**Underground loader for 20 t, driven or driverless**

**Who needs it**
- Hard-rock mines that dig blasted ore at the face, carry it through tunnels and tip it into 60 t trucks.
- They want one load-haul-dump loader that works with a driver aboard, by remote control, or by itself while blasting fumes clear.

**Work**
- Payload 20 t of broken ore at 2.2 t/m³; three passes fill a truck.
- At full dump the bucket's lip is at least 2.4 m above the floor.
- Breakout force at the lip at least 250 kN.
- Full bucket from floor to top in 10 s or less.
- 25 km/h on the level; climbs 1 in 7 fully loaded.
- A 10-hour shift without stopping for energy.

**Room and mass**
- When travelling: width 3.8 m, height 3.4 m, length 12.5 m at most.
- Outer turning radius 8.5 m at most.
- Ground clearance at least 400 mm.
- Operating mass 56 t, on which the ramps are planned.

**Safety**
- Doesn't tip with 30 t in the bucket, even in its tightest turn.
- Cab meets ISO 3471 for roll-over and guards against falling rock.
- Brakes set themselves if pressure or power fails.
- Emergency stops in the cab and within reach from the ground.
- A dead machine can be dragged out by its tail with 550 kN.
- Safe to service with the bucket raised.

**Environment**
- Wet, abrasive rock floors, scraping walls, dust, and washing with a hose.

**Business**
- 60 machines a year.
- Build cost aim: 900,000 euros. Choice of processes and suppliers is open.

**Design reasoning**

**What the tunnel and the truck fix**

I start with the turn, because it decides the layout. A rigid frame with its rear wheels steered by as much as 40° has its turning centre on the front axle's line, 3,780 / tan 40° = 4,505 mm from the centreline. The tail's corner, 7,340 mm behind that line and 915 mm out, then sweeps 9.1 m, which is over the limit. So I split the machine at a vertical hinge halfway between the axles. At 42.5° the centre lies 1,890 / tan 21.25° = 4,860 mm out, and the tail's corner sweeps 6.8 m. The bucket's corner now goes widest, at 7.5 m.

For energy I compare battery and diesel. Ten hours at half of 305 kW are about 1,500 kWh, or 10 t of cells at 150 Wh/kg. The mass limit can't bear that. A 15.2 L diesel burns about 76 L/h at full power, and two tanks of 580 L last more than a shift. It sits behind the rear axle, where its weight balances the bucket. Ahead of it come a lock-up converter, a four-speed powershift gearbox and two driven axles.

The rear axle rocks by 8° each way, so that all four wheels stay on the floor. The front axle is bolted solid, which keeps the bucket steady.

**Lifting and breaking out**

The boom is two 90 mm plate arms joined by a 300 mm tube. A box-section boom would be lighter, but it needs far more welding, and the cost aim speaks for thick plate that is cut once.

Two 220 mm cylinders lift it. The worst place is the top, where their lever has shrunk to 432 mm. There they give 2 × 1,140 kN × 0.432 m = 985 kNm at 30 MPa. Payload, bucket and boom ask about 850 kNm, or 26 MPa. The cylinders hold 66 L, and two pumps of 225 L/min fill them in about 9 s.

For the tilt I choose a lever between the arms, worked so that the cylinder extends to roll the bucket back. Digging then has the piston's whole face: 1,850 kN from a 280 mm bore at 30 MPa. A linkage that pulls would have only 1,385 kN past the 140 mm rod. At the 32 MPa relief the force is 1,970 kN. It bends the lever's 150 mm end pin with 985 kN × 77.5 mm / 331,000 mm³ = 230 MPa, which hardened 42CrMo4 takes. The lever's own pin carries cylinder and link together, about 3,200 kN, and so grows to 180 mm.

The other boom and bucket joints keep 150 mm. The worst bent, at the boom's pivots, bear 985 kN × 103.5 mm / 331,000 mm³ = 308 MPa; 42CrMo4 of this size yields at 550 MPa. The 150 mm joints share one keeper, and the eyes that we weld in share one bush and one seal, which also serves the cost aim.

The bucket is 3,380 mm wide over its cutters, so it clears a path for tyres that measure 3,102 mm outside. It holds about 8 m³ struck and 20 t needs 9.1 m³, so it must be heaped. Floor, lip, edges and wear strips are 450 HB wear steel. Heel, back and sides are S355, guarded by strips and shrouds only from outside, so their inner faces will wear first. Before release they must be lined, or changed to 450 HB steel too.

**The joint between the frames**

The hitch has two pins, 1,040 mm apart in height. Breakout loads each with about 1,000 kN by my estimate. Plain bushes would be cheaper, but they need running play, and play here makes the machine wander. I take a pair of 32230 taper roller bearings at each pin, rated at 2,280 kN static and preloaded through a shim.

Two 150 mm steering cylinders at 21 MPa push with 371 kN and pull with 266 kN. At full lock their levers are 233 and 390 mm, which gives 371 × 0.233 + 266 × 0.390 = 190 kNm. What a loaded machine needs on rough rock I can't calculate well, so that goes to test.

Hoses and harness cross in an arch over the upper pin, close to the steering axis, so they bend but hardly change length. Rubber frames line the windows where they pass the bulkheads.

**Driver, or none**

The driver sits sideways and looks both ways along the tunnel. The door opens on the deck, and the way up is by steps behind the rear wheels, so nobody climbs in the hitch's gap. The valves for boom, bucket, steering and brakes are electric. The same controllers therefore obey joysticks, radio, or the laser scanners at both ends.

The cab rides on rubber mounts, which can't carry a roll-over. Four 90 mm steel posts stand with 5 mm of play in holes in the cab's floor and ledge. ISO 3471 asks 474 kN at the roof for 56 t, which puts 880 kN on the two upper posts. Round its bolt hole, one shears at about 5,910 mm² × 182 MPa = 1,075 kN.

**Weld first, bore afterwards**

At 60 machines a year, patterns for large castings would be hard to pay back. I build the frames, boom and bucket from cut and bent plate, welded in fixtures. Bosses go in with 3 mm of stock in the bore and are bored in line after welding, so distortion doesn't reach the pins. Rings and pins are turned, handrails are bent tube. Engine, gearbox, axles, cylinders, pumps and valves are bought as tested units.

Assembly follows the weight. The rear frame goes on its axle, the front frame gets its own, and the two are joined at the hitch. Then come gearbox and engine from above, the equipment on the decks, lift cylinders, boom, linkage, cab, wheels, bucket and covers.

For service a link locks the two frames together, and two steel channels laid over the lift rods prop the boom. Belly guards unbolt from below, and the oil filter lifts out through the tank's top.

**Against the brief**

*Work.* Payload is met for lifting: the cylinders need 26 of their 30 MPa at the worst place. Whether the bucket keeps its heap of 1 m³ on the way is to be tested; if it does, three passes make 60 t. The lip clears 2.76 m at full dump, against 2.4, met. Breakout is estimated at 290 kN, to be tested. Lift time is about 9 s of the 10 allowed, met by calculation while nobody steers. The 25 km/h isn't shown: with the planetary stages locked, the drawn 200 to 240 transfer gears leave 25.2 km/h at 1,800 rpm, before the tyres sink. The gearbox's supplier must confirm a faster fourth gear. On 1 in 7 the loaded machine needs about 135 kN with rolling drag; first gear gives 1,620 Nm × 5.5 × 23 / 1.025 m = 200 kN before losses, met. The tanks last over 13 hours at full power, against 10, met. Remote and driverless running are to be tested, as is sealing against dust and washing. Against scraping walls the side boxes have 25 mm plate and wear bars, whose life is still to be proved on rock.

*Room.* Width is 3.41 m over the bucket's lifting lugs, height 3.04 m with the handrails folded and 3.27 m with them up, length about 11.2 m at carry, and turning radius 7.5 m: all met, against 3.8, 3.4, 12.5 and 8.5 m. Clearance is 440 mm under the bolt heads of the lower hitch cap, but only on tyres that carry nothing. Under the machine's weight they may well sink by more than the 40 mm to spare, so their loaded radius must be checked, and whatever then hangs under 400 mm be raised. Folded rails guard the driver's way over the 2.26 m high deck only to knee height, so they must stay bolted upright when travelling too.

*Mass: missed.* Bucket 7.9, boom 4.6, lever 1.2, front frame with its axle's housing 7.6, rear frame 22.4 and the rest of axles, wheels, cylinders and drive line 14.5 make 58.2 t dry, or 59.6 t with fuel and oil. That is 6% over. Two counterweights account for 1.8 t of it, and the 100 mm tank floors also serve as ballast. I keep them for stability: it should tip only at 36 t in full lock, against 30 asked, to be tested. Can the ramps bear 59.6 t? If not, 3.6 t must come out, at least half of it from bucket, boom and front frame, because ballast alone would use up the margin against tipping. The tipping load must then be worked out again.

*Safety.* Roll-over is open. In shear the posts carry the side load for 56 t, but at 59.6 t the standard's load rises to 511 kN, and I haven't worked out its energy test. Before anyone drives, the cab must be calculated for both at 59.6 t, and for the standard's vertical and lengthwise loads, with the posts' bending counted, stiffened where it falls short, and one cab pressed as the standard asks; that may add mass. The model below has none of the changes I name here, and cab, mass, top speed, clearance, rails, stops, camera, the bucket's inner faces and the boom towers' corners must be settled before it is released. The 20 mm roof plate is still to be tested with falling rock. Springs set the brakes when pressure or power fails, met by layout; their hold on 1 in 7 with a full bucket is to be tested. There are three stops: in the cab, at the steps and at the tail. The two for the ground are both on the right, so this is met on that side only. The left side needs the same two, in the same stop circuit. The tow pin bends at 550 kN × 65 mm / 215,700 mm³ = 166 MPa, which it bears, as S355 this thick yields at 295 MPa; the welds of the plate that holds it are to be tested. The props and the hitch lock cover service under a raised boom; the props' strength is to be tested.

*Cost.* Not costed, so the 900,000 euros stay open until the bought units are quoted and the plate work is priced. Plate instead of castings, shared pin parts and bought drive units serve the aim.

Other weak spots are mine too. The driver sees only 20° to the left of travel through the windscreen. He could run someone down there, so a camera on the cab's left front corner must show that side on his display. The front axle hangs on M24 bolts, so 30 mm chocks, welded on at both ends of its pads, take the wheels' pull. And the corners of the boom towers will be stressed well above the plates around them, so their fatigue must be calculated before release, and the corners eased or thickened where it falls short. The first frame gets strain gauges there.

design.py (build123d, millimetres) builds the pieces and their assembly, and ends with product, the parts list, where each made piece names the folder of its shop programs. Part 1 of 7:

FILE: design.py
"""Underground load-haul-dump loader for 20 t. x to its right, y toward the bucket, origin on the floor under the hitch."""
from collections import defaultdict
from contextlib import contextmanager
from functools import cache
from math import asin, atan2, cos, degrees, hypot, pi, radians, sin, tan

from build123d import *


# Wheels and axles
AXLE_Y, AXLE_Z, TYRE_R, WHEEL_X = 1890, 1025, 1025, 1110
TYRE_LUGS, COVER_BOLTS, WHEEL_BOLTS, WHEEL_BOLT_R, WHEEL_FACE_X, WHEEL_DISC_T = 26, 28, 32, 332, 1050, 25
AXLE_ARM_R, PINION_REACH, ROCK = 170, 600, 8
HUB_RATIO, BEVEL_RATIO, FIRST_GEAR, ENGINE_NM, STALL_RATIO = 5, 4.6, 5.5, 1620, 2.1  # 305 kW at 1800 rpm
AXLE_PAD_X, AXLE_PAD_W, AXLE_PAD_L, AXLE_PAD_T, CHOCK_W = 595, 150, 580, 60, 30
AXLE_BOLTS = [(x, y) for x in (-42, 42) for y in (-240, 240)]
TRUNNION_D, TRUNNION_SHOULDER, TRUNNION_END, SUPPORT_T, SUPPORT_BORE, CROSS_T = 220, 345, 450, 90, 250, 60
SUPPORT_BOSS_D, SUPPORT_SHIM_T, SUPPORT_BOLT_X, SUPPORT_BOLT_Z = 290, 4, 240, (-140, 0, 140)
SUPPORT_BOLTS = [(x, z) for x in (-SUPPORT_BOLT_X, SUPPORT_BOLT_X) for z in SUPPORT_BOLT_Z]
THRUST_R, THRUST_T, TRUNNION_SEAL_L = 142, TRUNNION_END - SUPPORT_T - TRUNNION_SHOULDER - 0.5, 15
RING_GROOVE_W, RING_GROOVE_H, LONG_GROOVE_W, LONG_GROOVE_H, LONG_GROOVES = 8, 2.5, 6, 1.5, (75, 90, 105)  # for grease; the axle rocks further than from one to the next

# Linkage: pin centres (y, z) with the boom at the top and the bucket dumped
BOOM_PIN, BUCKET_PIN, LIFT_PIN, LIFT_BASE = (650, 2250), (3450, 4600), (1880, 3440), (650, 1420)
LEVER_PIN, LEVER_ROD_PIN, LEVER_TIP, LINK_PIN, TILT_BASE = (2050, 3900), (1560, 3560), (3000, 4355), (3540, 5160), (880, 2080)
CROSS_TUBE, CROSS_TUBE_D, CROSS_TUBE_WALL = (2170, 3520), 300, 50
BOOM_TRAVEL, DUMP = 72, 45
ARM_X, ARM_T, LEVER_T, LEVER_GAP, LEVER_EYE_R, LINK_T, EAR_T = 460, 90, 70, 160, 160, 120, 60
ARM_NOSE_R, ARM_NECK, ARM_CHIN = 190, (3020, 4480), (3330, 4000)
ARM_BELLY, LIFT_EAR_R, BOOM_STOP_W, BOOM_STOP_H = (2850, 3350), 175, 180, 60
GUSSET_ANGLE, GUSSET_OUT, GUSSET_L, GUSSET_T = 62, 165, 400, 40
STOP_BAR, STOP_REACH, BUCKET_STOPS = 100, 300, ((ARM_CHIN, -46, 1), (ARM_NECK, 114.5, -1))  # dumped and rolled back: the arm's edge, the bucket's angle to the boom, the side
ARM_STOP_Y, ARM_STOP_Z, ARM_BOX_AT, ARM_BOX_ANGLE, ARM_BOSS_AT = 580, (3280, 3410), (1155, 3365), 62, (3060, 4180)
LIFT_BORE, TILT_BORE, STEER_BORE, WORK_MPA, RELIEF_MPA, STEER_MPA = 220, 280, 150, 30, 32, 21

# Pin joints: the pin stands still in two ear bosses, held by a keeper in its slot; the bushed eye turns on it
# Bosses and eyes are bored in line and faced after welding. At breakout a boom pivot or tilt pin bears 1970 kN, at up to 300 MPa in bending
PIN_D, BOSS_D, BOSS_L, BUSH_D, BUSH_L, SEAL_L, BORE_STOCK, TOOL_CONE = 150, 250, 80, 175, 105, 10, 3, tan(radians(31))
STEER_PIN_D, STEER_BOSS_D, LEVER_PIN_D, LEVER_BOSS_D, LEVER_BUSH_D = 80, 160, 180, 290, 210  # the lever's pin bears 3180 kN at 300 MPa
PIN_PLAY, BUSH_GRIP, LIP_GRIP, END_PLAY, WELD_GAP, SEAT_PLAY, PIN_END, KEEPER_T, SLOT_R = 0.3, 0.1, 1.2, 1, 2, 0.05, 32, 12, 1
SHORT_EYE, ARM_EYE, WIDE_EYE, STEER_EYE, FORK_W, LONG_BOSS_L = 150, 240, 350, 96, 260, 160
KEEPERS = {PIN_D: (63, 93, 36, 16), STEER_PIN_D: (31, 54, 26, 12), LEVER_PIN_D: (78, 108, 36, 16)}  # slot floor and bolt line from the axis, half the bolt pitch, thread
LEVER_EAR_X = WIDE_EYE / 2 + END_PLAY + BOSS_L / 2
GUSSET_X = (LEVER_EAR_X + EAR_T / 2, ARM_X - ARM_T / 2)

# Hitch
HITCH_Z, HITCH_NOSE_R, TONGUE_T, HITCH_EYE, STEER = (660, 1700), 210, 200, 204, 42.5
BEARING_D, BEARING_W, CONE_W, CUP_W = 270, 77, 73, 60  # taper roller bearing 32230: a pair's static rating is 2280 kN, and breakout asks 1000
BEARING_SHOULDER, SHOULDER_D, HITCH_SEAL_L, HITCH_PLAY = 8, 244, 15, 0.03
TONGUE_PLATE_T, TONGUE_GROOVE = TONGUE_T / 2 - BEARING_SHOULDER, 15
HITCH_HEAD_D, HITCH_BOSS_D, HITCH_CAP_T, HITCH_SHIM_T, HITCH_BOLTS = 180, 280, 25, 2, [(x, y) for x in (-32, 32) for y in (-32, 32)]
STEER_ROD_PIN, STEER_BASE, STEER_EAR_R = (400, -130), (330, 1350), 125
STEER_TAIL_W, STEER_WEB_Y, STEER_WEB_T, BELLY_T = 60, 1500, 30, 30  # a cylinder's 371 kN stress its anchor to 80 MPa
LOCK_X, LOCK_Z, LOCK_REACH, LOCK_R, LOCK_T, LOCK_GAP, LOCK_LUG_T = 350, 1320, 90, 75, 40, 44, 25
LOCK_PIN_D, LOCK_HOLE_D, LOCK_PIN_L, LOCK_BOLT_AT, LOCK_BOLT_D = 60, 62, 125, 104, 10  # the steering's 710 kN shear each pin twice, at 125 MPa
FORK_PLATE = SHORT_EYE / 2 + END_PLAY + BOSS_L / 2
HITCH_PLATE = HITCH_EYE / 2 + END_PLAY + BOSS_L / 2
STEER_PLATE = STEER_EYE / 2 + END_PLAY + BOSS_L / 2
STEER_Z = HITCH_Z[0] + HITCH_PLATE + STEER_PLATE

# Rear frame
RAIL_X, RAIL_T, RAIL_FRONT, FLOOR_Z, DECK_Z = 520, 50, -440, 500, 2260
RAIL_IN, RAIL_MID = RAIL_X - RAIL_T, RAIL_X - RAIL_T / 2
REAR_BULKHEAD_Y, BULKHEAD_T = -480, 40
RAIL_WINDOWS = [(-860, -660, 1880, 2150, 50), (-950, -560, 1480, 1810, 40)]  # for hoses, harness and the cab's toe box
BOX_X, BOX_FRONT, BOX_KNEE, BOX_Z, BOX_FOOT, BOX_WALL_T, BOX_PLATE_T = 1480, -2960, -4370, 1290, 550, 25, 16
TAIL_X, TAIL_Y, TAIL_Z, TAIL_FOOT, POST_X = 915, -5450, 1370, 790, 715
BUMPER_Y, BUMPER_T, SLOT_X, SLOT_Z = -5320, 60, (367, 492, 617), 1020
BOX_LINE = [(BOX_X, BOX_FRONT), (BOX_X, BOX_KNEE), (TAIL_X, TAIL_Y), (POST_X, TAIL_Y)]
BOX_BEND_R, STEP_Y, STEP_Z = 75, -3280, (740, 1090)
FUEL_FRONT, FUEL_REAR, FUEL_FLOOR, SKID_T, FUEL_END_T = -3540, -5100, 830, 100, 40  # two tanks of 580 L
BALANCE_AT, BALANCE_D, BALANCE_WALL = (-4470, 870), 60.3, 4
WEIGHT_Y, WEIGHT_T, WEIGHT_Z = (-4720, -4520), 200, (680, 1280)  # with these, it tips at 36 t at full lock
TOW_Z, TOW_T, TOW_PIN_Y, TOW_PIN_D, TOW_PIN_L = 910, 100, 165, 130, 130
REAR_HOSE_WINDOW, FRONT_HOSE_WINDOW = (-215, 135, 2065, 2185, 40), (-265, 265, 1835, 1965, 50)  # hoses and harness across the hitch
GUARD_X, GUARD_T, GUARD_Z, GUARD_FRONT, LAMP_AT = 890, 25, 2280, -4700, (790, 1890)
FENDER_T, FENDER_FRONT, FENDER_KNEE, FENDER_FOOT = 12, -1620, (-2720, DECK_Z), (BOX_FRONT - 6, 1600)
FENDER_LINE = [(FENDER_FRONT, DECK_Z), FENDER_KNEE, FENDER_FOOT, (FENDER_FOOT[0], BOX_Z)]
WEAR_BAR_Z, FENDER_STRIPS, DECK_PADS = (730, 1040), [(x, -2170)
    for x in (-1335, -1210, -980, -800)], [(-1360, -3290), (-1170, -3330), (-1360, -4090), (-1170, -3900)]
HOOD_HANDLE_AT, GATE_BARS, BEAM_HANDLE_Y, HOOD_PAD_X = (835, -5040), (160, 350), (-3430, -4020), (-765, -573, -225, 300)
TYRE_GUARD_LINE, TYRE_GUARD_Z, CURTAIN_Z = [(-RAIL_X, -625), (-1390, -625), (-1390, -825)], 730, 1170
CURTAIN_BOLTS = [(x, z) for x in (-790, -680) for z in (1210, 1370)]
NOSING_X, NOSING_Y, NOSING_T = (815, 1415), (-2670, -1650), 4
FENDER_BOLTS = [*[(NOSING_X[1], y) for y in range(NOSING_Y[0], NOSING_Y[1] + 1, 170)], *[(x, NOSING_Y[1]) for x in range(*NOSING_X, 120)]]
COVER_LUGS = [(370, -2100), (370, -2290), (370, -2710), (350, -2890), (-350, -2890)]
TREAD_X, TREAD_W, TREAD_Z, CHANNEL_X = 940, 380, (1720, 2020), 1340
COVER_T, BEAM_T, COVER_BOLT_Y = 10, 25, {"front": (-560, -1520), "middle": (-1700, -2290, -2880), "engine": (-3050, -3830, -4610)}
GUARD_BOLT_Y, GUARD_SEAM_Y, BELLY_Y, BELLY_L = (-5280, -5130, -5040, -4800), -5085, (-960, -2900, -3800), 860
GRILLE_BOLTS = [(x, z) for x in (-690, 690) for z in (1650, 2190)]
ANTENNA_AT, BEACON_AT, CAMERA_Y = (415, -4965), (100, -4950), -5230
HOOD_FITTINGS = [("Rear scanner", 0, CAMERA_Y), *[(piece, s * x, y) for s in (-1, 1) for piece, (x, y) in (("Antenna", ANTENNA_AT), ("Beacon", BEACON_AT))]]
FILLER_AT, CLEANER_AT, DUCT_AT = (1160, -4340), (-860, -4130), (-900, -3400)

# Front frame. At breakout its plates bear up to 170 MPa, away from their corners
FRONT_BULKHEAD_Y, SIDE_X, TOWER_X, FRAME_T, TOWER_DECK_Z = 400, 635, 325, 40, 1675
TOWER_FRONT, TOWER_WEB_T, TOWER_WEB_Z = 1090, 90, 1850
FRONT_BULKHEAD_T, GIRDER_Z, GIRDER_T, GIRDER_FRONT, TOWER_RIB_Z = 60, 1205, 40, 740, 1820
FRONT_WALL = FRONT_BULKHEAD_Y + FRONT_BULKHEAD_T
PROP_L, PROP_W, PROP_H, PROP_T, PROP_BOLT, PROP_X, PROP_SPOTS = 600, 194, 180, 10, 220, 1020, (1.44, 1.8)  # on the right wheel guard
PROP_BOLT_L, PROP_SHUT_Z = 200, 28  # the bolts that stow it reach 6 past its far leg when they shut it
GUARD_LINE = [(1800, 2150), (1560, 2150), (1000, 1850), (790, 1480), (680, 1020), (680, 660)]
FRONT_GUARD_X, FLAP_BOLTS = 1470, [(720, 720), (960, 720), (1180, 830), (1380, 950)]
GUARD_LIP_BOLTS = [(x, 1760) for x in range(730, 1400, 160)]
RIM_W, RIM_T, SKIRT_T = 54, 12, 10

# Cab
CAB_X, CAB_IN, TUB_IN, CAB_FRONT, CAB_REAR, CAB_T = -1420, -230, -565, -150, -1600, 12
CAB_FLOOR, CAB_LEDGE, CAB_EAVE, CAB_TOP, CAB_ROOF_X, MOUNT_H = 1470, 2300, 2860, 3010, -1290, 40
TUB_LINE = [(CAB_FRONT, 1950), (-600, CAB_FLOOR), (-860, CAB_FLOOR), (-960, 1860), (-1290, CAB_LEDGE), (CAB_REAR, CAB_LEDGE)]
CAB_FACE, PORTAL_T, WELL_X, WELL_Y, SHELF_Y = -200, 20, -1140, -620, -730  # the end walls are the roll-over frames; the driver steps down into the footwell
CAB_MOUNTS = [(-1300, SHELF_Y, CAB_FLOOR), (-660, SHELF_Y, CAB_FLOOR), (-RAIL_MID, -780, CAB_LEDGE), (-RAIL_MID, -1340, CAB_LEDGE)]
# In a roll-over the cab bears on four posts of the frame. 474 kN at the roof (ISO 3471) put 880 kN on the upper two; each shears at 1200
CAB_POSTS = [(-1150, SHELF_Y, CAB_FLOOR), (-950, SHELF_Y, CAB_FLOOR), (-385, -610, CAB_LEDGE), (-385, -1490, CAB_LEDGE)]
CAB_POST_D, CAB_POST_PLAY, CAB_PAD_D, CAB_PAD_T, CAB_CAP_D, CAB_CAP_T, POST_BRACKET_T = 90, 5, 190, 30, 140, 20, 60
# The door is in the right wall and opens on the deck, clear of the hitch at any steering angle; the way to it is by the steps behind the rear wheels
DOORWAY, DOOR_LAP, DOOR_T, DOOR_GAP, DOOR_SWING, HINGE_Z, LATCH_Z = (-1290, -500, 2360, 2970), 28, 8, 7, 90, (2460, 2870), 2665
DOOR_FACE, HINGE_SET, DOOR_SEAL_T, POST_SEAL_T = CAB_IN + DOOR_GAP, 12, 10, 15  # both seals are closed-cell EPDM, squeezed by a third
DOOR_PIVOT, LATCH_Y = (DOOR_FACE + HINGE_SET, DOORWAY[1] + DOOR_LAP + HINGE_SET), DOORWAY[0] + 40
CAB_STEP_Z, CAB_STEP_SIZE = 1890, (140, 230)
TOE_Y, TOE_BOX_T, TOE_LINE = (-850, -580), 4, [(TUB_IN, 1500), (-430, 1545), (-430, 1745), (TUB_IN, 1745)]  # room for a boot of 320 on a pedal that is right down
CAB_RIB_Y, CAB_RIB_Z, CAB_RIB_T = (-770, -170), (1980, 2390, 2800), 16
HARNESS_AT, HARNESS_SIZES = (-350, -1330), {"stop back": 6, "stop out": 6, "gas": 16, "liquid": 12, "feed": 6, "earth": 6, "console": 14, "reset": 6}  # through the ledge
SIDE_WINDOW = [(-975, 2490, 70), (-1430, 2460, 70), (-1490, 2690, 200), (-1470, 2825, 70), (-975, 2825, 70)]
REAR_WINDOW = [(-1350, 2520, 50), (-600, 2520, 110), (-530, 2880, 70), (-1290, 2880, 90)]
FRONT_WINDOW = [(-1320, 2390, 70), (-490, 2390, 70), (-490, 2860, 70), (-1320, 2860, 70)]  # the driver sees from 20 degrees left to 54 right; pushed out, it is the second way out
RIGHT_WINDOW = [(-1170, 2420, 70), (-560, 2420, 70), (-560, 2910, 70), (-1170, 2910, 70)]  # in the door
TAIL_LAMP_X, TAIL_LAMP_Z, HEAD_LAMP_X, HEAD_LAMP_Z, SCANNER_X, WORK_LAMP_AT = (-1030, -410), 2950, (-1130, -500), 2942, -815, (-340, 2740)
SILL_BOLTS = [(x, 2345) for x in range(-1370, -360, 125)]
ROOF_T, ROOF_BOLTS, VISOR_BOLTS = 20, [(x, y) for x in (-1245, -275) for y in (-1540, -900, -260)], [(x, -1650) for x in range(-1100, -470, 155)]
CONSOLE_AT, CONSOLE_BOLT, SEAT_AT, SEAT_Z, MAST_BOLT = (-400, -370), 115, (-1155, -675), 1650, 42
PEDALS_AT, PEDAL_PIN, PEDAL_BOLT, PEDAL_ANGLE, PEDAL_STROKE = {"throttle": (-780, -785), "brake": (-780, -655)}, (25, 18), 18, 35, 18
AIR_UNIT_AT, AIR_UNIT_L, CAB_OUTLET_AT, FUSE_BOX_AT, FUSE_BOX_BOLT = (-1040, -1440), 600, (-320, 2700), (-1470, 2845), 95
CAB_INLET_AT = (-1490, 2610)
CAB_LAMPS = [*[("Tail lamp", x, CAB_REAR, TAIL_LAMP_Z) for x in TAIL_LAMP_X], ("Work lamp", WORK_LAMP_AT[0], CAB_REAR, WORK_LAMP_AT[1]),
             *[("Work lamp", x, CAB_FACE, HEAD_LAMP_Z) for x in HEAD_LAMP_X], ("Front scanner", SCANNER_X, CAB_FACE, HEAD_LAMP_Z)]
CAB_STOP_AT, STEPS_STOP_AT, TAIL_STOP_AT = (-1230, 2300), (1330, 1510), (-5200, 1500)  # two are reached from the ground: at the right steps, over the isolator, and at the tail

# Handrails
TUBE_D, TUBE_WALL, TUBE_R, ROD_D, ROD_R = 33.7, 4, 70, 20, 40
HANDRAIL_X, POST_L, MID_RAIL_Z, FOLD_W, HINGE_T, HINGE_H = 1120, 505, 2550, 485, 40, 76
FOLD_HOLES, FOLD_PITCH, RAIL_END_D, RAIL_END_L = (20, 60), 40, 25, 100  # from the rail's end: its pivot and its lock bolt
HANDRAILS = {"short": (-1, -2660, 640), "long": (1, -2600, 1300), "front": (1, -1210, 1020)}  # side, rear post, span
HOOP_X, HOOP_Y, HOOP_W, HOOP_TOP, HOOP_FOOT, GATE_Z, GATE_L = 640, -2670, 210, 2560, 2040, 2440, 555
DECK_HOOP_AT, DECK_HOOP_TOP, HOOP_PLATE_T, TOE_GAP, TOE_H = (1320, -3610), 2240, 16, 10, 80
GATE_X = HOOP_X - TUBE_D - HINGE_T

# Bucket, about its pin: a along the floor toward the lip, b up from it
BUCKET_X, SHELL_T, BUCKET_SIDE_T, CUTTER_T, CHEEK_X, CHEEK_T, BUCKET_EAR_X, BUCKET_EAR_T = 1620, 25, 30, 40, 610, 40, 190, 50
HEEL, HEEL_R, BACK_ANGLE, BACK_L, SPILL_ANGLE, SPILL_L = (300, 410), 740, 49, 530, 27, 620
FLOOR_START, LIP_START, LIP_CORNER, LIP_TIP, LIP_T = 520, 1500, 2030, 2250, 60
EDGE_L, EDGE_W, EDGE_GAP, EDGE_BEVEL, EDGE_LAND, EDGE_GROOVE, EDGE_SEGMENTS = 355, 150, 2, 25, 8, 27, 4  # so many on each side of the middle one
LIP_DROP, RIB_T, RIB_KNEE, RIB_TOE, RIB_LAND = 15, 40, (260, 130), 15, 35  # the floor's ribs: knee from the toe, height of the toe, and its distance from the lip's front
FLOOR_B = HEEL[1] - HEEL_R
CHEEK_COVER_T, CHEEK_COVER_BOLT = 12, 115
BRIDGE_AT, BRIDGE_H, BUCKET_LUG_AT, BUCKET_DRAIN_AT = (-300, 680), 160, (80, 20), (400, 270)
STRIP_T, STRIP_W, STRIP_X, STRIP_FIRST, STRIP_PITCH, STRIP_COUNT, FLOOR_STRIPS = 25, 130, (690, 1490), 207.5, 12.5, 5, (620, 785, 950, 1115, 1280)
SOLE_STRIPS, STRIP_ROLL = (300, 455), 5  # the flat strips on the heel plate; degrees that the others are rolled through
STRIP_SEAM, SEAM_GAP, TOP_STRIP_W, TOP_STRIP_END = 1290, 16, 90, BUCKET_X + 20
TOP_STRIP_ANGLE, CORNER_PLATES, CORNER_PLATE_W = 196, (480, 810, 1140), 120
SHROUD_FIRST, SHROUD_PITCH, SHROUD_COUNT = 201, 14, 5

# Drive line and fittings
CRANK_Z, UPPER_SHAFT_Z, FLANGE_D, FLANGE_T, CROSS_Y, YOKE_Y = 1300, 1700, 200, 20, 230, 350
KEY_W, KEY_H, SPIGOT_D, SPIGOT_H, SPLINE_D, SLIP = 32, 10, 110, 3, 90, 15
FOOT_T, MOUNT_STUD, MOUNT_THREAD, MOUNT_END_T, CAB_MOUNT_D, ENGINE_MOUNT_D = 28, 28, 20, 4, 88, 130  # the engine's front mounts bear 0.8 MPa
FLANGE_BOLTS = [(x, y) for x in (-57, 57) for y in (-57, 57)]
OUTPUT_Y, INPUT_Y, CONVERTER_Y, FLYWHEEL_Y, SUPPORT_SHAFT_Y, RADIATOR_Y = -960, -1950, -2280, -3000, 640, -5080
MOUNT_X, MOUNT_T, ENGINE_MOUNTS, GEARBOX_MOUNTS = 400, 30, [(-3250, 1150), (-4250, 1150)], [(-720, 1450), (-1720, 1450)]
PUMP_AT, PUMP_Y, CONTROLLER_AT = [(-255, 1700), (255, 1700), (0, 2030)], -2440, [(-2350, 2110), (-2730, 2110)]
VALVE_Z, STEER_VALVE_Y, BRAKE_VALVE_AT, CHARGE_VALVE_AT, ACCUMULATOR_Y = 1390, 1150, (300, 2120), (-1950, 2130), (-1150, -1400)
SUCTION_PORTS = [("Suction tail", -775, 1580), ("Suction tail", -630, 1672), ("Small suction tail", -745, 1750)]
ELBOWS, SPIGOT_L, HOSE_WALL, CUFF_L, CLAMP_W, CLAMP_AT = {"Suction tail": 110, "Small suction tail": 150}, 90, 6, 70, 20, (8, 38)  # each turns its spigot back, so far from the tank
RETURN_PORTS = [("Return tail", -800, 2095), ("Cooler tail", -790, 1995), ("Drain tail", -735, 2015)]  # these open into the filter
CASE_PORTS = [("Drain tail", y, 1905) for y in (-810, -760, -710)]
CLEANING_AT, TANK_LID_T, TANK_HOLE_D = (-690, 1680), 19, 242
FILTER_AT, FILTER_HOLE_D, FILTER_SEAT_D, FILTER_SEAT_L, FILTER_BOLT_R = (1275, -770), 190, 150, 40, 115
FILTER_BOLTS = [(FILTER_BOLT_R * cos(radians(a)), FILTER_BOLT_R * sin(radians(a))) for a in range(30, 360, 60)]
CHAMBER_Z, CHAMBER_END, CHAMBER_W, CHAMBER_T, FILTER_SPRING_L = 1950, 1385, 220, 8, 80  # the returns' room in the tank; the filter hangs in its floor
TANK_PLUGS = {"Oil drain plug": (-740, 1458), "Oil sight glass": (-300, 2120)}
TAILS, TAIL_L, TAIL_WALL = {"Suction tail": 76, "Small suction tail": 50, "Return tail": 60, "Cooler tail": 34, "Drain tail": 22}, 95, 5  # hose diameters
FUEL_PORT, FUEL_PIPE_H, FUEL_SUMP, ISOLATOR_AT = (580, -3620), 45, 40, (1340, -3060)
FUEL_COVER_AT, FUEL_DRAIN_AT, SENDER_AT = (900, 1040), (620, -3640), (570, -3730)
BATTERY_AT, FIRE_AT, SILENCER_AT, CONTROL_BOX_AT = [(875, -3440), (1105, -3440)], [(1300, -4020)], (700, -4250), (660, -3300)
CASE_AT = ((BATTERY_AT[0][0] + BATTERY_AT[1][0]) / 2, BATTERY_AT[0][1])  # the batteries' cover
CASE_W, CASE_L, CASE_H, CASE_T, CASE_FOOT, CASE_LEAD = 470, 630, 275, 4, 54, (280, 50)
SILENCER_BOLT, TAILPIPE_LEG, SHIELD_Y, SHIELD_H, SHIELD_T = 320, (1005, -4800), (-4620, -3860), 600, 4
FIRE_POINTS, FIRE_Z, FIRE_REACH = [("Fire nozzle", -3300), ("Heat detector", -3750), ("Fire nozzle", -4150)], 2220, 30
BOARD_SIZE, BOARD_HOLES, BOARD_Z = (160, 100), [(x, y) for x in (-74, 0, 74) for y in (-44, 44)], 22
TERMINAL_X, TERMINAL_Y, TERMINAL_PITCH, GLAND_Z, GLAND_BORES = (-62, -38, -17, 8, 26, 44, 62), 43, 5.08, 30, (10.4, 10, 7, 8, 6, 6, 6)
CLEARANCE = {8: 9, 10: 11, 12: 13.5, 16: 17.5, 20: 22, 24: 25}
SIDES = (-1, 1)


def side_plane(x=0):
    """Sketches in (y, z), facing right."""
    return Plane.YZ.offset(x)


def cross_plane(y=0):
    """Sketches in (x, z), facing the rear."""
    return Plane.XZ.offset(-y)


def level(z=0):
    return Plane.XY.offset(z)


def about(centre, radius):
    """A corner of an outline that wraps round a centre."""
    return (*centre, radius, "about")


def toward(point, length, angle):
    return (point[0] + length * cos(radians(angle)), point[1] + length * sin(radians(angle)))


def heading(a, b):
    return degrees(atan2(b[1] - a[1], b[0] - a[0]))


def span(a, b):
    return hypot(b[0] - a[0], b[1] - a[1])


def both_sides(half):
    """The right half of an outline, then its mirror image."""
    return [*half, *[(-p[0], *p[1:]) for p in half[::-1] if p[0]]]


def box(u0, u1, v0, v1, r=0):
    return [(u0, v0, r), (u1, v0, r), (u1, v1, r), (u0, v1, r)]


def contour(points):
    """A closed wire through corners (u, v), filleted corners (u, v, radius) and corners about a centre."""
    at = [Vector(p[0], p[1]) for p in points]
    hand = 1 if sum(a.cross(b).Z for a, b in zip(at, at[1:] + at[:1])) > 0 else -1
    circles = [(c, hand * p[2] if len(p) == 4 else 0) for c, p in zip(at, points)]
    ways = [atan2((d - c).Y, (d - c).X) - asin((s - r) / (d - c).length) for (c, r), (d, s) in zip(circles, circles[1:] + circles[:1])]
    for i, p in enumerate(points):
        if len(p) == 3 and p[2]:
            turn = (ways[i] - ways[i - 1] + pi) % (2 * pi) - pi
            radius, middle = p[2] if turn > 0 else -p[2], ways[i - 1] + turn / 2
            circles[i] = (at[i] + Vector(-sin(middle), cos(middle)) * (radius / cos(turn / 2)), radius)
    touch = lambda i, way: circles[i][0] + Vector(sin(way), -cos(way)) * circles[i][1]
    edges = []
    for i, (_, radius) in enumerate(circles):
        if radius:
            turn = (ways[i] - ways[i - 1]) % (2 * pi if radius > 0 else -2 * pi)
            edges.append(Edge.make_three_point_arc(touch(i, ways[i - 1]), touch(i, ways[i - 1] + turn / 2), touch(i, ways[i])))
        edges.append(Edge.make_line(touch(i, ways[i]), touch((i + 1) % len(at), ways[i])))
        assert edges[-1].tangent_at(0).dot(Vector(cos(ways[i]), sin(ways[i]))) > 0, f"the radii at {points[i]} leave no straight"
    return Wire(edges)


def outline(plane, points):
    """The sketch of one outline, facing as its plane does."""
    face = Face(contour(points))
    return plane * (face if face.normal_at().Z > 0 else -face)


def discs(plane, centres, d):
    return [plane * Face(Wire.make_circle(d / 2, Plane((u, v, 0)))) for u, v in centres]


def beside(points, distance, closed=False):
    """The line that runs at a distance to the left of another."""
    result = []
    for i, p in enumerate(points):
        before = heading(points[i - 1], p) if i or closed else heading(p, points[1])
        after = heading(p, points[(i + 1) % len(points)]) if closed or i < len(points) - 1 else before
        turn = (after - before + 180) % 360 - 180
        corner = toward(p, distance / cos(radians(turn / 2)), before + turn / 2 + 90)
        result.append((*corner, p[2] - distance * (1 if turn > 0 else -1)) if len(p) > 2 and p[2] else corner)
    return result


def bent_line(points, t, radius):
    """One face of a bent plate with its radii; the metal lies t to the left, to the right if t is negative."""
    turns = [(heading(b, c) - heading(a, b) + 180) % 360 - 180 for a, b, c in zip(points, points[1:], points[2:])]
    return [points[0], *[(*p, radius + abs(t) * (turn * t > 0)) for p, turn in zip(points[1:], turns)], points[-1]]


def section(plane, points, t, radius):
    """The sketch of a bent plate's section, with that inside radius."""
    face = bent_line(points, t, radius)
    return outline(plane, face + beside(face, t)[::-1])


def cut(sketch, depth=3000):
    """Cuts a sketch through the piece, to both sides of its plane."""
    faces = sketch if isinstance(sketch, list) else [sketch]
    extrude([face.translate(-face.normal_at() * depth) for face in faces], 2 * depth, mode=Mode.SUBTRACT)


def drill(plane, centres, d, depth):
    """Holes from a face down into the piece."""
    extrude(discs(plane, centres, d), -depth, mode=Mode.SUBTRACT)


def turned(profile, axis=Axis.Z, mode=Mode.ADD):
    """Revolves a profile of (radius, height) about an axis."""
    across = Plane(axis.position, z_dir=axis.direction).x_dir
    revolve(outline(Plane(axis.position, across, across.cross(axis.direction)), profile), axis, mode=mode)


def sleeve(bore, d, z0, z1, lead=0):
    """The profile of a ring, with a lead-in at every edge."""
    a, b = bore / 2, d / 2
    return [(a + lead, z0), (b - lead, z0), (b, z0 + lead), (b, z1 - lead), (b - lead, z1), (a + lead, z1), (a, z1 - lead),
        (a, z0 + lead)] if lead else box(a, b, z0, z1)


def along(line, spots):
    """Points on a line: 1.5 is the middle of its second straight."""
    return [toward(line[int(s)], span(*line[int(s):int(s) + 2]) * (s % 1), heading(*line[int(s):int(s) + 2])) for s in spots]


def ring_of(count, radius, start=0):
    return [toward((0, 0), radius, start + 360 * i / count) for i in range(count)]


def around(centre, spots):
    return [(centre[0] + u, centre[1] + v) for u, v in spots]


def pattern(centre, du, dv):
    return [(centre[0] + u, centre[1] + v) for u in sorted({-du, du}) for v in sorted({-dv, dv})]


def hexagons(plane, centres, flats):
    return [outline(plane, [toward(c, flats / 2 / cos(pi / 6), 60 * k) for k in range(6)]) for c in centres]


def in_bucket(point):
    """A point (y, z) as (a, b) of the dumped bucket."""
    return toward((0, 0), span(BUCKET_PIN, point), heading(BUCKET_PIN, point) + DUMP)


# Pin joints

def keeper_bolts(d):
    _, line, half, _ = KEEPERS[d]
    return [(-half, line), (half, line)]


def boss(bore, d, length, pin=None):
    with BuildPart() as p:
        turned(sleeve(bore, d, -length / 2, length / 2, 1))
        if pin:
            drill(level(length / 2), keeper_bolts(pin), KEEPERS[pin][3], 38)
    return p.part


def make_ear_boss():
    return boss(PIN_D, BOSS_D, BOSS_L)


def make_keeper_boss():
    return boss(PIN_D, BOSS_D, BOSS_L, PIN_D)


def make_long_boss():
    return boss(PIN_D, BOSS_D, LONG_BOSS_L, PIN_D)


def make_hitch_boss():
    return boss(HITCH_HEAD_D, HITCH_BOSS_D, BOSS_L)


def make_steering_boss():
    return boss(STEER_PIN_D, STEER_BOSS_D, BOSS_L, STEER_PIN_D)


def make_lever_boss():
    return boss(LEVER_PIN_D, LEVER_BOSS_D, BOSS_L, LEVER_PIN_D)


def half_land(length):
    return length / 2 - SEAL_L - BUSH_L


def double_eye(bore, d, length):
    """A bush goes in from each end, up to a land. Grease enters between the two, and leaves through both."""
    land, r, crest = half_land(length), bore / 2, half_land(length) - BORE_STOCK * TOOL_CONE
    with BuildPart() as p:
        turned(sleeve(bore, d, -length / 2, length / 2, 1))
        turned([(r, -land), (d / 2, -land), (d / 2, land), (r, land), (r - BORE_STOCK, crest), (r - BORE_STOCK, -crest)])
    return p.part


def make_lever_eye():
    return double_eye(LEVER_BUSH_D, LEVER_BOSS_D, WIDE_EYE)


def make_lever_bush():
    return boss(LEVER_PIN_D, LEVER_BUSH_D + BUSH_GRIP, BUSH_L)


def make_short_eye():
    return boss(BUSH_D, BOSS_D, SHORT_EYE)


def make_arm_eye():
    return double_eye(BUSH_D, BOSS_D, ARM_EYE)


def make_wide_eye():
    return double_eye(BUSH_D, BOSS_D, WIDE_EYE)


def make_bush():
    return boss(PIN_D, BUSH_D + BUSH_GRIP, BUSH_L)


def grip(eye):
    return eye + 2 * (END_PLAY + BOSS_L)


PINS = {"Long pin": (PIN_D, grip(WIDE_EYE)), "Tower pin": (PIN_D, grip(ARM_EYE)), "Short pin": (PIN_D, grip(SHORT_EYE)), "Fork pin": (PIN_D, FORK_W),
    "Steering pin": (STEER_PIN_D, grip(STEER_EYE)), "Lever pin": (LEVER_PIN_D, grip(WIDE_EYE)), "Lever end pin": (PIN_D, LEVER_GAP + 2 * LEVER_T),
    "Bucket pin": (PIN_D, grip(ARM_EYE) + LONG_BOSS_L - BOSS_L)}
NIPPLE_PITCH, NIPPLE_DEPTH, CROSS_HOLE_D, GREASE_DEPTH = 1.5, 14, 6.5, grip(ARM_EYE) / 2
NIPPLE_THREAD, LARGE_NIPPLE_THREAD = 16, 22  # the bucket pin's deeper grease way takes the stouter drill
GREASE_D = NIPPLE_THREAD - NIPPLE_PITCH
NIPPLE_WELL_D, NIPPLE_WELL = 40, 40  # each pin's nipple is sunk out of the way of rock
OUTLETS = {**{name: min(length / 2, GREASE_DEPTH) for name, (_, length) in PINS.items()}, "Bucket pin": LONG_BOSS_L + END_PLAY + ARM_EYE / 2}  # from the keeper's face


def nipple_thread(name):
    return LARGE_NIPPLE_THREAD if OUTLETS[name] > GREASE_DEPTH else NIPPLE_THREAD


def grease_way(top, outlet, r, thread=NIPPLE_THREAD):
    """From the nipple's thread down the middle of a pin, and out across."""
    d = thread - NIPPLE_PITCH
    drill(level(top - NIPPLE_WELL), [(0, 0)], thread, NIPPLE_DEPTH)
    turned([(0, outlet - 5 - 0.3 * d), (d / 2, outlet - 5), (d / 2, top - NIPPLE_WELL), (NIPPLE_WELL_D / 2, top - NIPPLE_WELL),
        (NIPPLE_WELL_D / 2, top), (0, top)], mode=Mode.SUBTRACT)
    drill(cross_plane(-r), [(0, outlet)], CROSS_HOLE_D, r)


def pin(name):
    """From the keeper's face at z = 0 down through the joint. Grease comes out between two bushes, or in the middle of one; the keeper holds the outlet square to the load."""
    d, length = PINS[name]
    r = (d - PIN_PLAY) / 2
    with BuildPart() as p:
        turned([(0, -length), (r - 3, -length), (r, -length + 8), (r, PIN_END - 2), (r - 2, PIN_END), (0, PIN_END)])
        cut(outline(side_plane(), box(KEEPERS[d][0], d, 0, KEEPER_T + 0.5, SLOT_R)), d)
        grease_way(PIN_END, -OUTLETS[name], r, nipple_thread(name))
    return p.part


def make_bucket_pin():
    return pin("Bucket pin")


def make_long_pin():
    return pin("Long pin")


def make_tower_pin():
    return pin("Tower pin")


def make_short_pin():
    return pin("Short pin")


def make_fork_pin():
    return pin("Fork pin")


def make_steering_pin():
    return pin("Steering pin")


def make_lever_pin():
    return pin("Lever pin")


def make_lever_end_pin():
    return pin("Lever end pin")


def keeper(d):
    floor, line, half, thread = KEEPERS[d]
    with BuildPart() as p:
        extrude(outline(level(), box(-half - 1.5 * thread, half + 1.5 * thread, floor + SLOT_R, line + 1.5 * thread, 10)), KEEPER_T)
        cut(discs(level(), keeper_bolts(d), CLEARANCE[thread]))
    return p.part


def make_keeper():
    return keeper(PIN_D)


def make_steering_keeper():
    return keeper(STEER_PIN_D)


CONE_FACE, HITCH_FACE = BEARING_SHOULDER + BEARING_W, grip(HITCH_EYE) / 2
SPACER_L = HITCH_EYE / 2 + END_PLAY - CONE_FACE


def make_hitch_pin():
    """Ground to g6 for the cones. The cap's bolts draw its shoulder down, and so clamp both cones and the spacer on the lower boss."""
    r, head, foot = (PIN_D - HITCH_PLAY) / 2, (HITCH_HEAD_D - HITCH_PLAY) / 2, HITCH_SHIM_T - HITCH_FACE
    with BuildPart() as p:
        turned([(0, foot), (r - 3, foot), (r, foot + 8), (r, CONE_FACE), (head - 2, CONE_FACE), (head, CONE_FACE + 5), (head, HITCH_FACE - 2),
            (head - 2, HITCH_FACE), (0, HITCH_FACE)])
        grease_way(HITCH_FACE, 0, r)
        drill(level(foot), HITCH_BOLTS, 20, -45)
    return p.part


def bolted_disc(d, t, bolts, thread):
    with BuildPart() as p:
        extrude(discs(level(), [(0, 0)], d), t)
        cut(discs(level(), bolts, CLEARANCE[thread]))
    return p.part


def make_hitch_cap():
    return bolted_disc(BOSS_D - 40, HITCH_CAP_T, HITCH_BOLTS, 20)


def make_hitch_shim():
    """Between pin and cap; its thickness is chosen to preload the bearings by 0.1."""
    return bolted_disc(PIN_D - 10, HITCH_SHIM_T, HITCH_BOLTS, 20)


def make_hitch_spacer():
    """Faced to the gap that is measured in its fork, so that both hitches share the weight."""
    return boss(PIN_D + PIN_PLAY, HITCH_HEAD_D, SPACER_L)


def trunnion_bush_blank():
    bore, seat, end = TRUNNION_D / 2, (SUPPORT_BORE + BUSH_GRIP) / 2, SUPPORT_T - TRUNNION_SEAL_L - 2
    return round_part([(bore + 1, -THRUST_T), (THRUST_R - 1, -THRUST_T), (THRUST_R, 1 - THRUST_T), (THRUST_R, 0), (seat, 0), (seat, end - 2), (seat - 1, end),
        (bore + 1, end), (bore, end - 1), (bore, 1 - THRUST_T)])


def make_trunnion_bush():
    """Its flange is the thrust washer. A ring groove leads the grease from the hole below to three grooves along the loaded top, which run out at the flange."""
    bore = TRUNNION_D / 2
    with BuildPart() as p:
        add(trunnion_bush_blank())
        turned(box(0, bore + RING_GROOVE_H, (SUPPORT_T - RING_GROOVE_W) / 2, (SUPPORT_T + RING_GROOVE_W) / 2), mode=Mode.SUBTRACT)
        cut([outline(level().rotated((0, 0, angle)), box(bore - 5, bore + LONG_GROOVE_H, -LONG_GROOVE_W / 2, LONG_GROOVE_W / 2)) for angle in LONG_GROOVES])
        drill(cross_plane(-SUPPORT_BORE / 2 - 1), [(0, SUPPORT_T / 2)], CROSS_HOLE_D, 20)
    return p.part


SUPPORT_SIZE = (580, 480)


def make_trunnion_support():
    """Grease goes in from below, through boss and bush."""
    w, h = SUPPORT_SIZE
    with BuildPart() as p:
        extrude(outline(level(), box(-w / 2, w / 2, -h / 2, h / 2, 40)), SUPPORT_T)
        seat([(0, 0)], level(), SUPPORT_BOSS_D)
        drill(level(SUPPORT_T), SUPPORT_BOLTS, 24, 60)
        drill(cross_plane(-h / 2), [(0, SUPPORT_T / 2)], NIPPLE_THREAD, NIPPLE_DEPTH)
        drill(cross_plane(-h / 2), [(0, SUPPORT_T / 2)], GREASE_D, h / 2)
    return p.part


def make_trunnion_boss():
    with BuildPart() as p:
        turned(sleeve(SUPPORT_BORE, SUPPORT_BOSS_D, -SUPPORT_T / 2, SUPPORT_T / 2, 1))
        drill(cross_plane(-SUPPORT_BOSS_D / 2), [(0, 0)], GREASE_D, SUPPORT_BOSS_D / 2)
    return p.part


def make_trunnion_shim():
    """Its thickness is chosen to suit the welded frame: it sets the axle's end play."""
    with BuildPart() as p:
        extrude(outline(level(), box(-48, 48, -200, 200, 8)), SUPPORT_SHIM_T)
        cut(discs(level(), [(0, z) for z in SUPPORT_BOLT_Z], CLEARANCE[24]))
    return p.part


def make_trunnion_ledge():
    """The frame's weight bears on the support here, and not on its bolts."""
    with BuildPart() as p:
        extrude(outline(level(), box(-SUPPORT_SIZE[0] / 2 + 40, SUPPORT_SIZE[0] / 2 - 40, -SUPPORT_T / 2, SUPPORT_T / 2)), CROSS_T)
    return p.part


def make_tow_pin():
    r, top = TOW_PIN_D / 2, TOW_PIN_L + TOW_T
    with BuildPart() as p:
        turned([(0, 0), (r + 20, 0), (r + 25, 5), (r + 25, 25), (r, 35), (r, top - 2), (r - 2, top), (0, top)])
    return p.part


# Rear frame

def seat(centres, plane, d=BOSS_D):
    """Holes that bosses are welded into. They are cut with a root gap, but for three flats, which are dressed until the boss goes in."""
    for centre, hole in zip(centres, discs(plane, centres, d + 2 * WELD_GAP)):
        cut((hole & outline(plane, [toward(centre, d + 2 * SEAT_PLAY, angle) for angle in (90, 210, 330)])).face())


def make_rear_rail():
    stop = AXLE_Z + AXLE_ARM_R / cos(radians(ROCK)) + RAIL_X * tan(radians(ROCK)) + 0.2  # the axle meets the top of the arch
    with BuildPart() as p:
        extrude(outline(side_plane(), [(RAIL_FRONT, FLOOR_Z), (RAIL_FRONT, DECK_Z), (BOX_FRONT, DECK_Z), (BOX_FRONT, BOX_Z), (BUMPER_Y, BOX_Z),
            (BUMPER_Y, TAIL_FOOT + 10), (BOX_KNEE, FLOOR_Z),
                                       (-AXLE_Y - 310, FLOOR_Z), (-AXLE_Y - 310, stop, 120), (-AXLE_Y + 310, stop, 120), (-AXLE_Y + 310, FLOOR_Z)]),
                                           RAIL_T / 2, both=True)
        cut([outline(side_plane(), box(*window)) for window in RAIL_WINDOWS])
        seat([BALANCE_AT], side_plane(), BALANCE_D)
        drill(level(DECK_Z), [(0, y) for y in COVER_BOLT_Y["front"] + COVER_BOLT_Y["middle"]], 12, 32)
        drill(level(DECK_Z), [(0, y) for _, y, z in CAB_MOUNTS if z == CAB_LEDGE], 16, 40)
        drill(level(BOX_Z), pattern((0, RADIATOR_Y), 0, 170), 16, 40)
        drill(level(FLOOR_Z), [c for y in BELLY_Y for c in pattern((0, y), 0, BELLY_L / 2 - 60)], 16, -40)
        cut(discs(side_plane(), [c for at in CONTROLLER_AT for c in pattern(at, 150, 0)] + [c for y in ACCUMULATOR_Y for c in pattern((y, 2000), 90, 0)], 12))
        cut(discs(side_plane(), pattern(CHARGE_VALVE_AT, 90, 0), 12))
    return p.part


def make_rear_bulkhead():
    with BuildPart() as p:
        extrude(outline(cross_plane(), box(-RAIL_IN, RAIL_IN, FLOOR_Z, DECK_Z)), BULKHEAD_T)
        cut(discs(cross_plane(), [(0, AXLE_Z)], FLANGE_D + 60))
        cut(outline(cross_plane(), box(*REAR_HOSE_WINDOW)))
        cut(discs(cross_plane(), pattern(BRAKE_VALVE_AT, 100, 45), CLEARANCE[12]))
    return p.part


def hitch_plate(boss_d, steering=False):
    with BuildPart() as p:
        extrude(outline(level(), both_sides([(RAIL_IN, REAR_BULKHEAD_Y), (RAIL_IN, RAIL_FRONT + 40), about(STEER_ROD_PIN, STEER_EAR_R),
            about((0, 0), HITCH_NOSE_R)])), EAR_T / 2, both=True)
        seat([(0, 0)], level(), boss_d)
        if steering:
            seat(pattern((0, STEER_ROD_PIN[1]), STEER_ROD_PIN[0], 0), level(), STEER_BOSS_D)
    return p.part


def make_hitch_plate():
    return hitch_plate(BOSS_D)


def make_top_hitch_plate():
    return hitch_plate(HITCH_BOSS_D)


def make_steering_plate():
    return hitch_plate(HITCH_BOSS_D, steering=True)


def make_rear_steering_ear():
    with BuildPart() as p:
        extrude(outline(level(), [(200, REAR_BULKHEAD_Y), (RAIL_IN, REAR_BULKHEAD_Y), (RAIL_IN, RAIL_FRONT + 40), about(STEER_ROD_PIN, STEER_EAR_R)]),
            EAR_T / 2, both=True)
        seat([STEER_ROD_PIN], level(), STEER_BOSS_D)
    return p.part


def make_axle_cross_plate():
    with BuildPart() as p:
        extrude(outline(cross_plane(), both_sides([(RAIL_IN, 345), (RAIL_IN, -420), (150, -420), (150, 150, 140)])), CROSS_T / 2, both=True)
        cut(discs(cross_plane(), SUPPORT_BOLTS, CLEARANCE[24]))
    return p.part


def make_mount_bracket():
    with BuildPart() as p:
        extrude(outline(level(), [(RAIL_IN - MOUNT_X, -110), (RAIL_IN - MOUNT_X, 110), about((0, 0), ENGINE_MOUNT_D / 2)]), -MOUNT_T)
        cut(discs(level(), [(0, 0)], 16))
    return p.part


def make_shelf():
    """Carries the cab on the left and the oil tank on the right."""
    with BuildPart() as p:
        extrude(outline(level(), [(-RAIL_X, -115), (-RAIL_X, 115), (CAB_X + 20, 115, 20), (CAB_X + 20, -115, 20)]), -MOUNT_T)
        cut(discs(level(), [(x, 0) for x, _, z in CAB_MOUNTS if z == CAB_FLOOR], 16))
        seat([(x, 0) for x, _, z in CAB_POSTS if z == CAB_FLOOR], level(), CAB_POST_D)
    return p.part


def make_post_bracket():
    root = -RAIL_IN - CAB_POSTS[-1][0]
    with BuildPart() as p:
        extrude(outline(level(), [(root, 90), (root, -90), (78, -90, 30), (78, 90, 30)]), -POST_BRACKET_T)
        seat([(0, 0)], level(), CAB_POST_D)
    return p.part


def make_cab_post():
    """Stands free in the cab's pad, so that the rubber mounts can work."""
    r, top = CAB_POST_D / 2, MOUNT_H + CAB_T + CAB_POST_PLAY
    with BuildPart() as p:
        turned([(0, -MOUNT_T), (r - 2, -MOUNT_T), (r, 2 - MOUNT_T), (r, top - 3), (r - 3, top), (0, top)])
        drill(level(top), [(0, 0)], 24, 56)
    return p.part


def make_cab_post_cap():
    return bolted_disc(CAB_CAP_D, CAB_CAP_T, [(0, 0)], 24)


def make_cab_pad():
    """Under a load on the roof it comes down on the frame."""
    with BuildPart() as p:
        extrude(discs(level(), [(0, 0)], CAB_PAD_D), -CAB_PAD_T)
        cut(discs(level(), [(0, 0)], CAB_POST_D + 2 * CAB_POST_PLAY))
    return p.part

def make_shelf_gusset():
    with BuildPart() as p:
        extrude(outline(cross_plane(), [(-RAIL_X, 0), (-1200, 0), (-1200, -60), (-600, -480), (-RAIL_X, -480)]), MOUNT_T / 2, both=True)
    return p.part


def make_tyre_guard():
    """Under the cab, ahead of the left rear tyre."""
    with BuildPart() as p:
        extrude(section(level(TYRE_GUARD_Z), TYRE_GUARD_LINE, FENDER_T, 2 * FENDER_T), CAB_FLOOR - MOUNT_H - MOUNT_T - TYRE_GUARD_Z)
        cut(discs(side_plane(TYRE_GUARD_LINE[1][0]), CURTAIN_BOLTS, 10), 2 * FENDER_T)
    return p.part


def make_tyre_guard_curtain():
    (x, front), (_, rear) = TYRE_GUARD_LINE[1:]
    with BuildPart() as p:
        extrude(outline(side_plane(x), box(rear, front + 20, CURTAIN_Z, CAB_FLOOR - MOUNT_H - MOUNT_T - 5, 10)), -SKIRT_T)
        cut(discs(side_plane(), CURTAIN_BOLTS, CLEARANCE[10]))
    return p.part


def box_wall(side):
    """The side box's outer wall, wrapped round the corner of the bumper."""
    line = [(side * x, y) for x, y in BOX_LINE]
    slant = Plane((*line[1], 0), (line[2][0] - line[1][0], line[2][1] - line[1][1], 0), (line[2][1] - line[1][1], line[1][0] - line[2][0], 0))
    end, top = span(*line[1:3]) - 80, BOX_Z + 200
    with BuildPart() as p:
        extrude(section(level(BOX_FOOT), line, -side * BOX_WALL_T, BOX_BEND_R), top - BOX_FOOT)
        cut(outline(slant, [(40, BOX_FOOT), (end, TAIL_FOOT), (2000, TAIL_FOOT), (2000, 0), (40, 0)]), 600)
        cut(outline(slant, [(-60, top), (-60, BOX_Z + 10), (40, BOX_Z + 10), (end, TAIL_Z), (2000, TAIL_Z), (2000, top)]), 600)
        cut(outline(side_plane(side * BOX_X), [(BOX_FRONT - 50, top), (BOX_FRONT - 140, BOX_Z + 80, 100), (-3600, BOX_Z + 60), (-3620, BOX_Z + 10),
            (BOX_KNEE + 30, BOX_Z + 10), (BOX_KNEE + 30, top)]), 50)
        cut([outline(side_plane(side * BOX_X), box(STEP_Y - 175, STEP_Y + 175, z - 92, z + 92, 35)) for z in STEP_Z], 50)
    return p.part


def make_left_box_wall():
    return box_wall(-1)


def make_right_box_wall():
    return box_wall(1)


def box_plan(front, back):
    """The room inside the box's wall, between two edges."""
    _, knee, tail, _ = beside(BOX_LINE, -BOX_WALL_T)
    rear = knee[0] + (tail[0] - knee[0]) * (back - knee[1]) / (tail[1] - knee[1])
    return [(RAIL_X, front), (knee[0], front), (*knee, BOX_BEND_R + 5), (rear, back), (RAIL_X, back)]


def box_deck(side):
    """The fuel tank's top. A blind nut is welded under each bolt hole, so that none leaks."""
    with BuildPart() as p:
        extrude(outline(level(), [(side * x, *rest) for x, *rest in box_plan(BOX_FRONT, BUMPER_Y)]), -BOX_PLATE_T)
        cut(discs(level(), [(side * FILLER_AT[0], FILLER_AT[1])], 100))
        cut(discs(level(), [(side * FUEL_PORT[0], FUEL_PORT[1])], 20))
        cut(discs(level(), [(side * SENDER_AT[0], SENDER_AT[1])], 24))
        cut(discs(level(), DECK_FEET[side], CLEARANCE[12]))
    return p.part


CLEANER_FEET, DUCT_FEET = pattern(CLEANER_AT, 190, 0), pattern(DUCT_AT, 0, 165)
BATTERY_FEET, FIRE_FEET = [c for at in BATTERY_AT for c in pattern(at, 0, 285)], [c for at in FIRE_AT for c in pattern(at, 0, 135)]
CASE_BOLTS = pattern((0, 0), 160, CASE_L / 2 + CASE_FOOT - 22)
SILENCER_FEET, CONTROL_BOX_FEET = pattern(SILENCER_AT, 0, SILENCER_BOLT) + pattern(TAILPIPE_LEG, 0, 60), pattern(CONTROL_BOX_AT, 0, 135)
ISOLATOR_FEET, SHIELD_FEET = pattern(ISOLATOR_AT, 80, 0), [(GUARD_X + 45, y) for y in (SHIELD_Y[0] + 60, SHIELD_Y[1] - 100)]
DECK_FEET = {-1: CLEANER_FEET + DUCT_FEET, 1: BATTERY_FEET + FIRE_FEET + SILENCER_FEET + CONTROL_BOX_FEET + ISOLATOR_FEET + SHIELD_FEET + around(CASE_AT, CASE_BOLTS)}


def make_left_deck():
    return box_deck(-1)


def make_right_deck():
    return box_deck(1)


def make_heat_shield():
    """Walls the silencer off from filler, fuel hose, batteries and walkway"""
    rear, front = SHIELD_Y
    with BuildPart() as p:
        extrude(section(level(20), [(RAIL_X + 10, front), (GUARD_X + 2, front), (GUARD_X + 2, rear)], SHIELD_T, 2 * SHIELD_T), SHIELD_H - 20)
        extrude(section(cross_plane(front - 30), [(GUARD_X + 2, 40), (GUARD_X + 2, 0), (GUARD_X + 70, 0)], SHIELD_T, 2 * SHIELD_T), front - 30 - rear)
        cut(discs(level(), SHIELD_FEET, CLEARANCE[12]))
    return p.part


def make_battery_cover():
    """Keeps rock, mesh and boots off the batteries. Its top is the step between the deck and the fender's treads"""
    half = [(CASE_L / 2 + CASE_FOOT, 0), (CASE_L / 2, 0), (CASE_L / 2, CASE_H)]
    with BuildPart() as p:
        extrude(section(side_plane(), both_sides(half), -CASE_T, 2 * CASE_T), CASE_W / 2, both=True)
        cut(discs(level(), CASE_BOLTS, CLEARANCE[12]))
    return p.part


def make_battery_cover_side():
    """With slots at the top for the gas, and a notch that drops over the leads."""
    end, top, (y, z) = CASE_L / 2 + CASE_T, CASE_H + CASE_T, CASE_LEAD
    with BuildPart() as p:
        extrude(outline(side_plane(), [(-end, 0), (y - 20, 0), (y - 20, z + 40, 10), (y + 20, z + 40, 10), (y + 20, 0), (end, 0), (end, top, 3 * CASE_T), (-end, top, 3 * CASE_T)]),
            CASE_T / 2, both=True)
        cut([outline(side_plane(), box(u - 40, u + 40, CASE_H - 14, CASE_H - 8, 2)) for u in (-240, -120, 0)])
    return p.part


def make_battery_grommet():
    y, z = CASE_LEAD
    with BuildPart() as p:
        extrude(outline(side_plane(), [(y + u, *rest) for u, *rest in both_sides([(38, z + 60, 8), (38, 2), (7.5, 2), (7.5, z + 25, 5)])]), 1.5, both=True)
    return p.part


def make_battery_liner():
    """Under the cover's top, over the posts."""
    with BuildPart() as p:
        extrude(outline(level(CASE_H), box(15 - CASE_W / 2, CASE_W / 2 - 15, 100, CASE_L / 2 - 15, 10)), -5)
    return p.part


def make_fuel_tank_floor():
    """Thick: it is the skid under the tank, and part of the counterweight."""
    with BuildPart() as p:
        extrude(outline(level(), box_plan(FUEL_FRONT, FUEL_REAR)), SKID_T / 2, both=True)
        cut(discs(level(), [FUEL_DRAIN_AT], 24))  # beside the rail, which guards the plug
    return p.part


def make_fuel_tank_end():
    with BuildPart() as p:
        extrude(outline(cross_plane(), box(RAIL_X, box_plan(FUEL_FRONT, FUEL_REAR)[3][0], FUEL_FLOOR, BOX_Z - BOX_PLATE_T)), FUEL_END_T / 2, both=True)
    return p.part


def make_balance_pipe():
    """Joins the two fuel tanks."""
    return straight_tube(2 * RAIL_X + 20, BALANCE_D, BALANCE_WALL)


def make_counterweight():
    with BuildPart() as p:
        extrude(outline(cross_plane(), box(-RAIL_IN, RAIL_IN, *WEIGHT_Z)), WEIGHT_T)
    return p.part


def make_box_end():
    with BuildPart() as p:
        extrude(outline(cross_plane(), box(RAIL_X, BOX_X - BOX_WALL_T, BOX_FOOT + 20, BOX_Z - BOX_PLATE_T)), BOX_PLATE_T / 2, both=True)
    return p.part
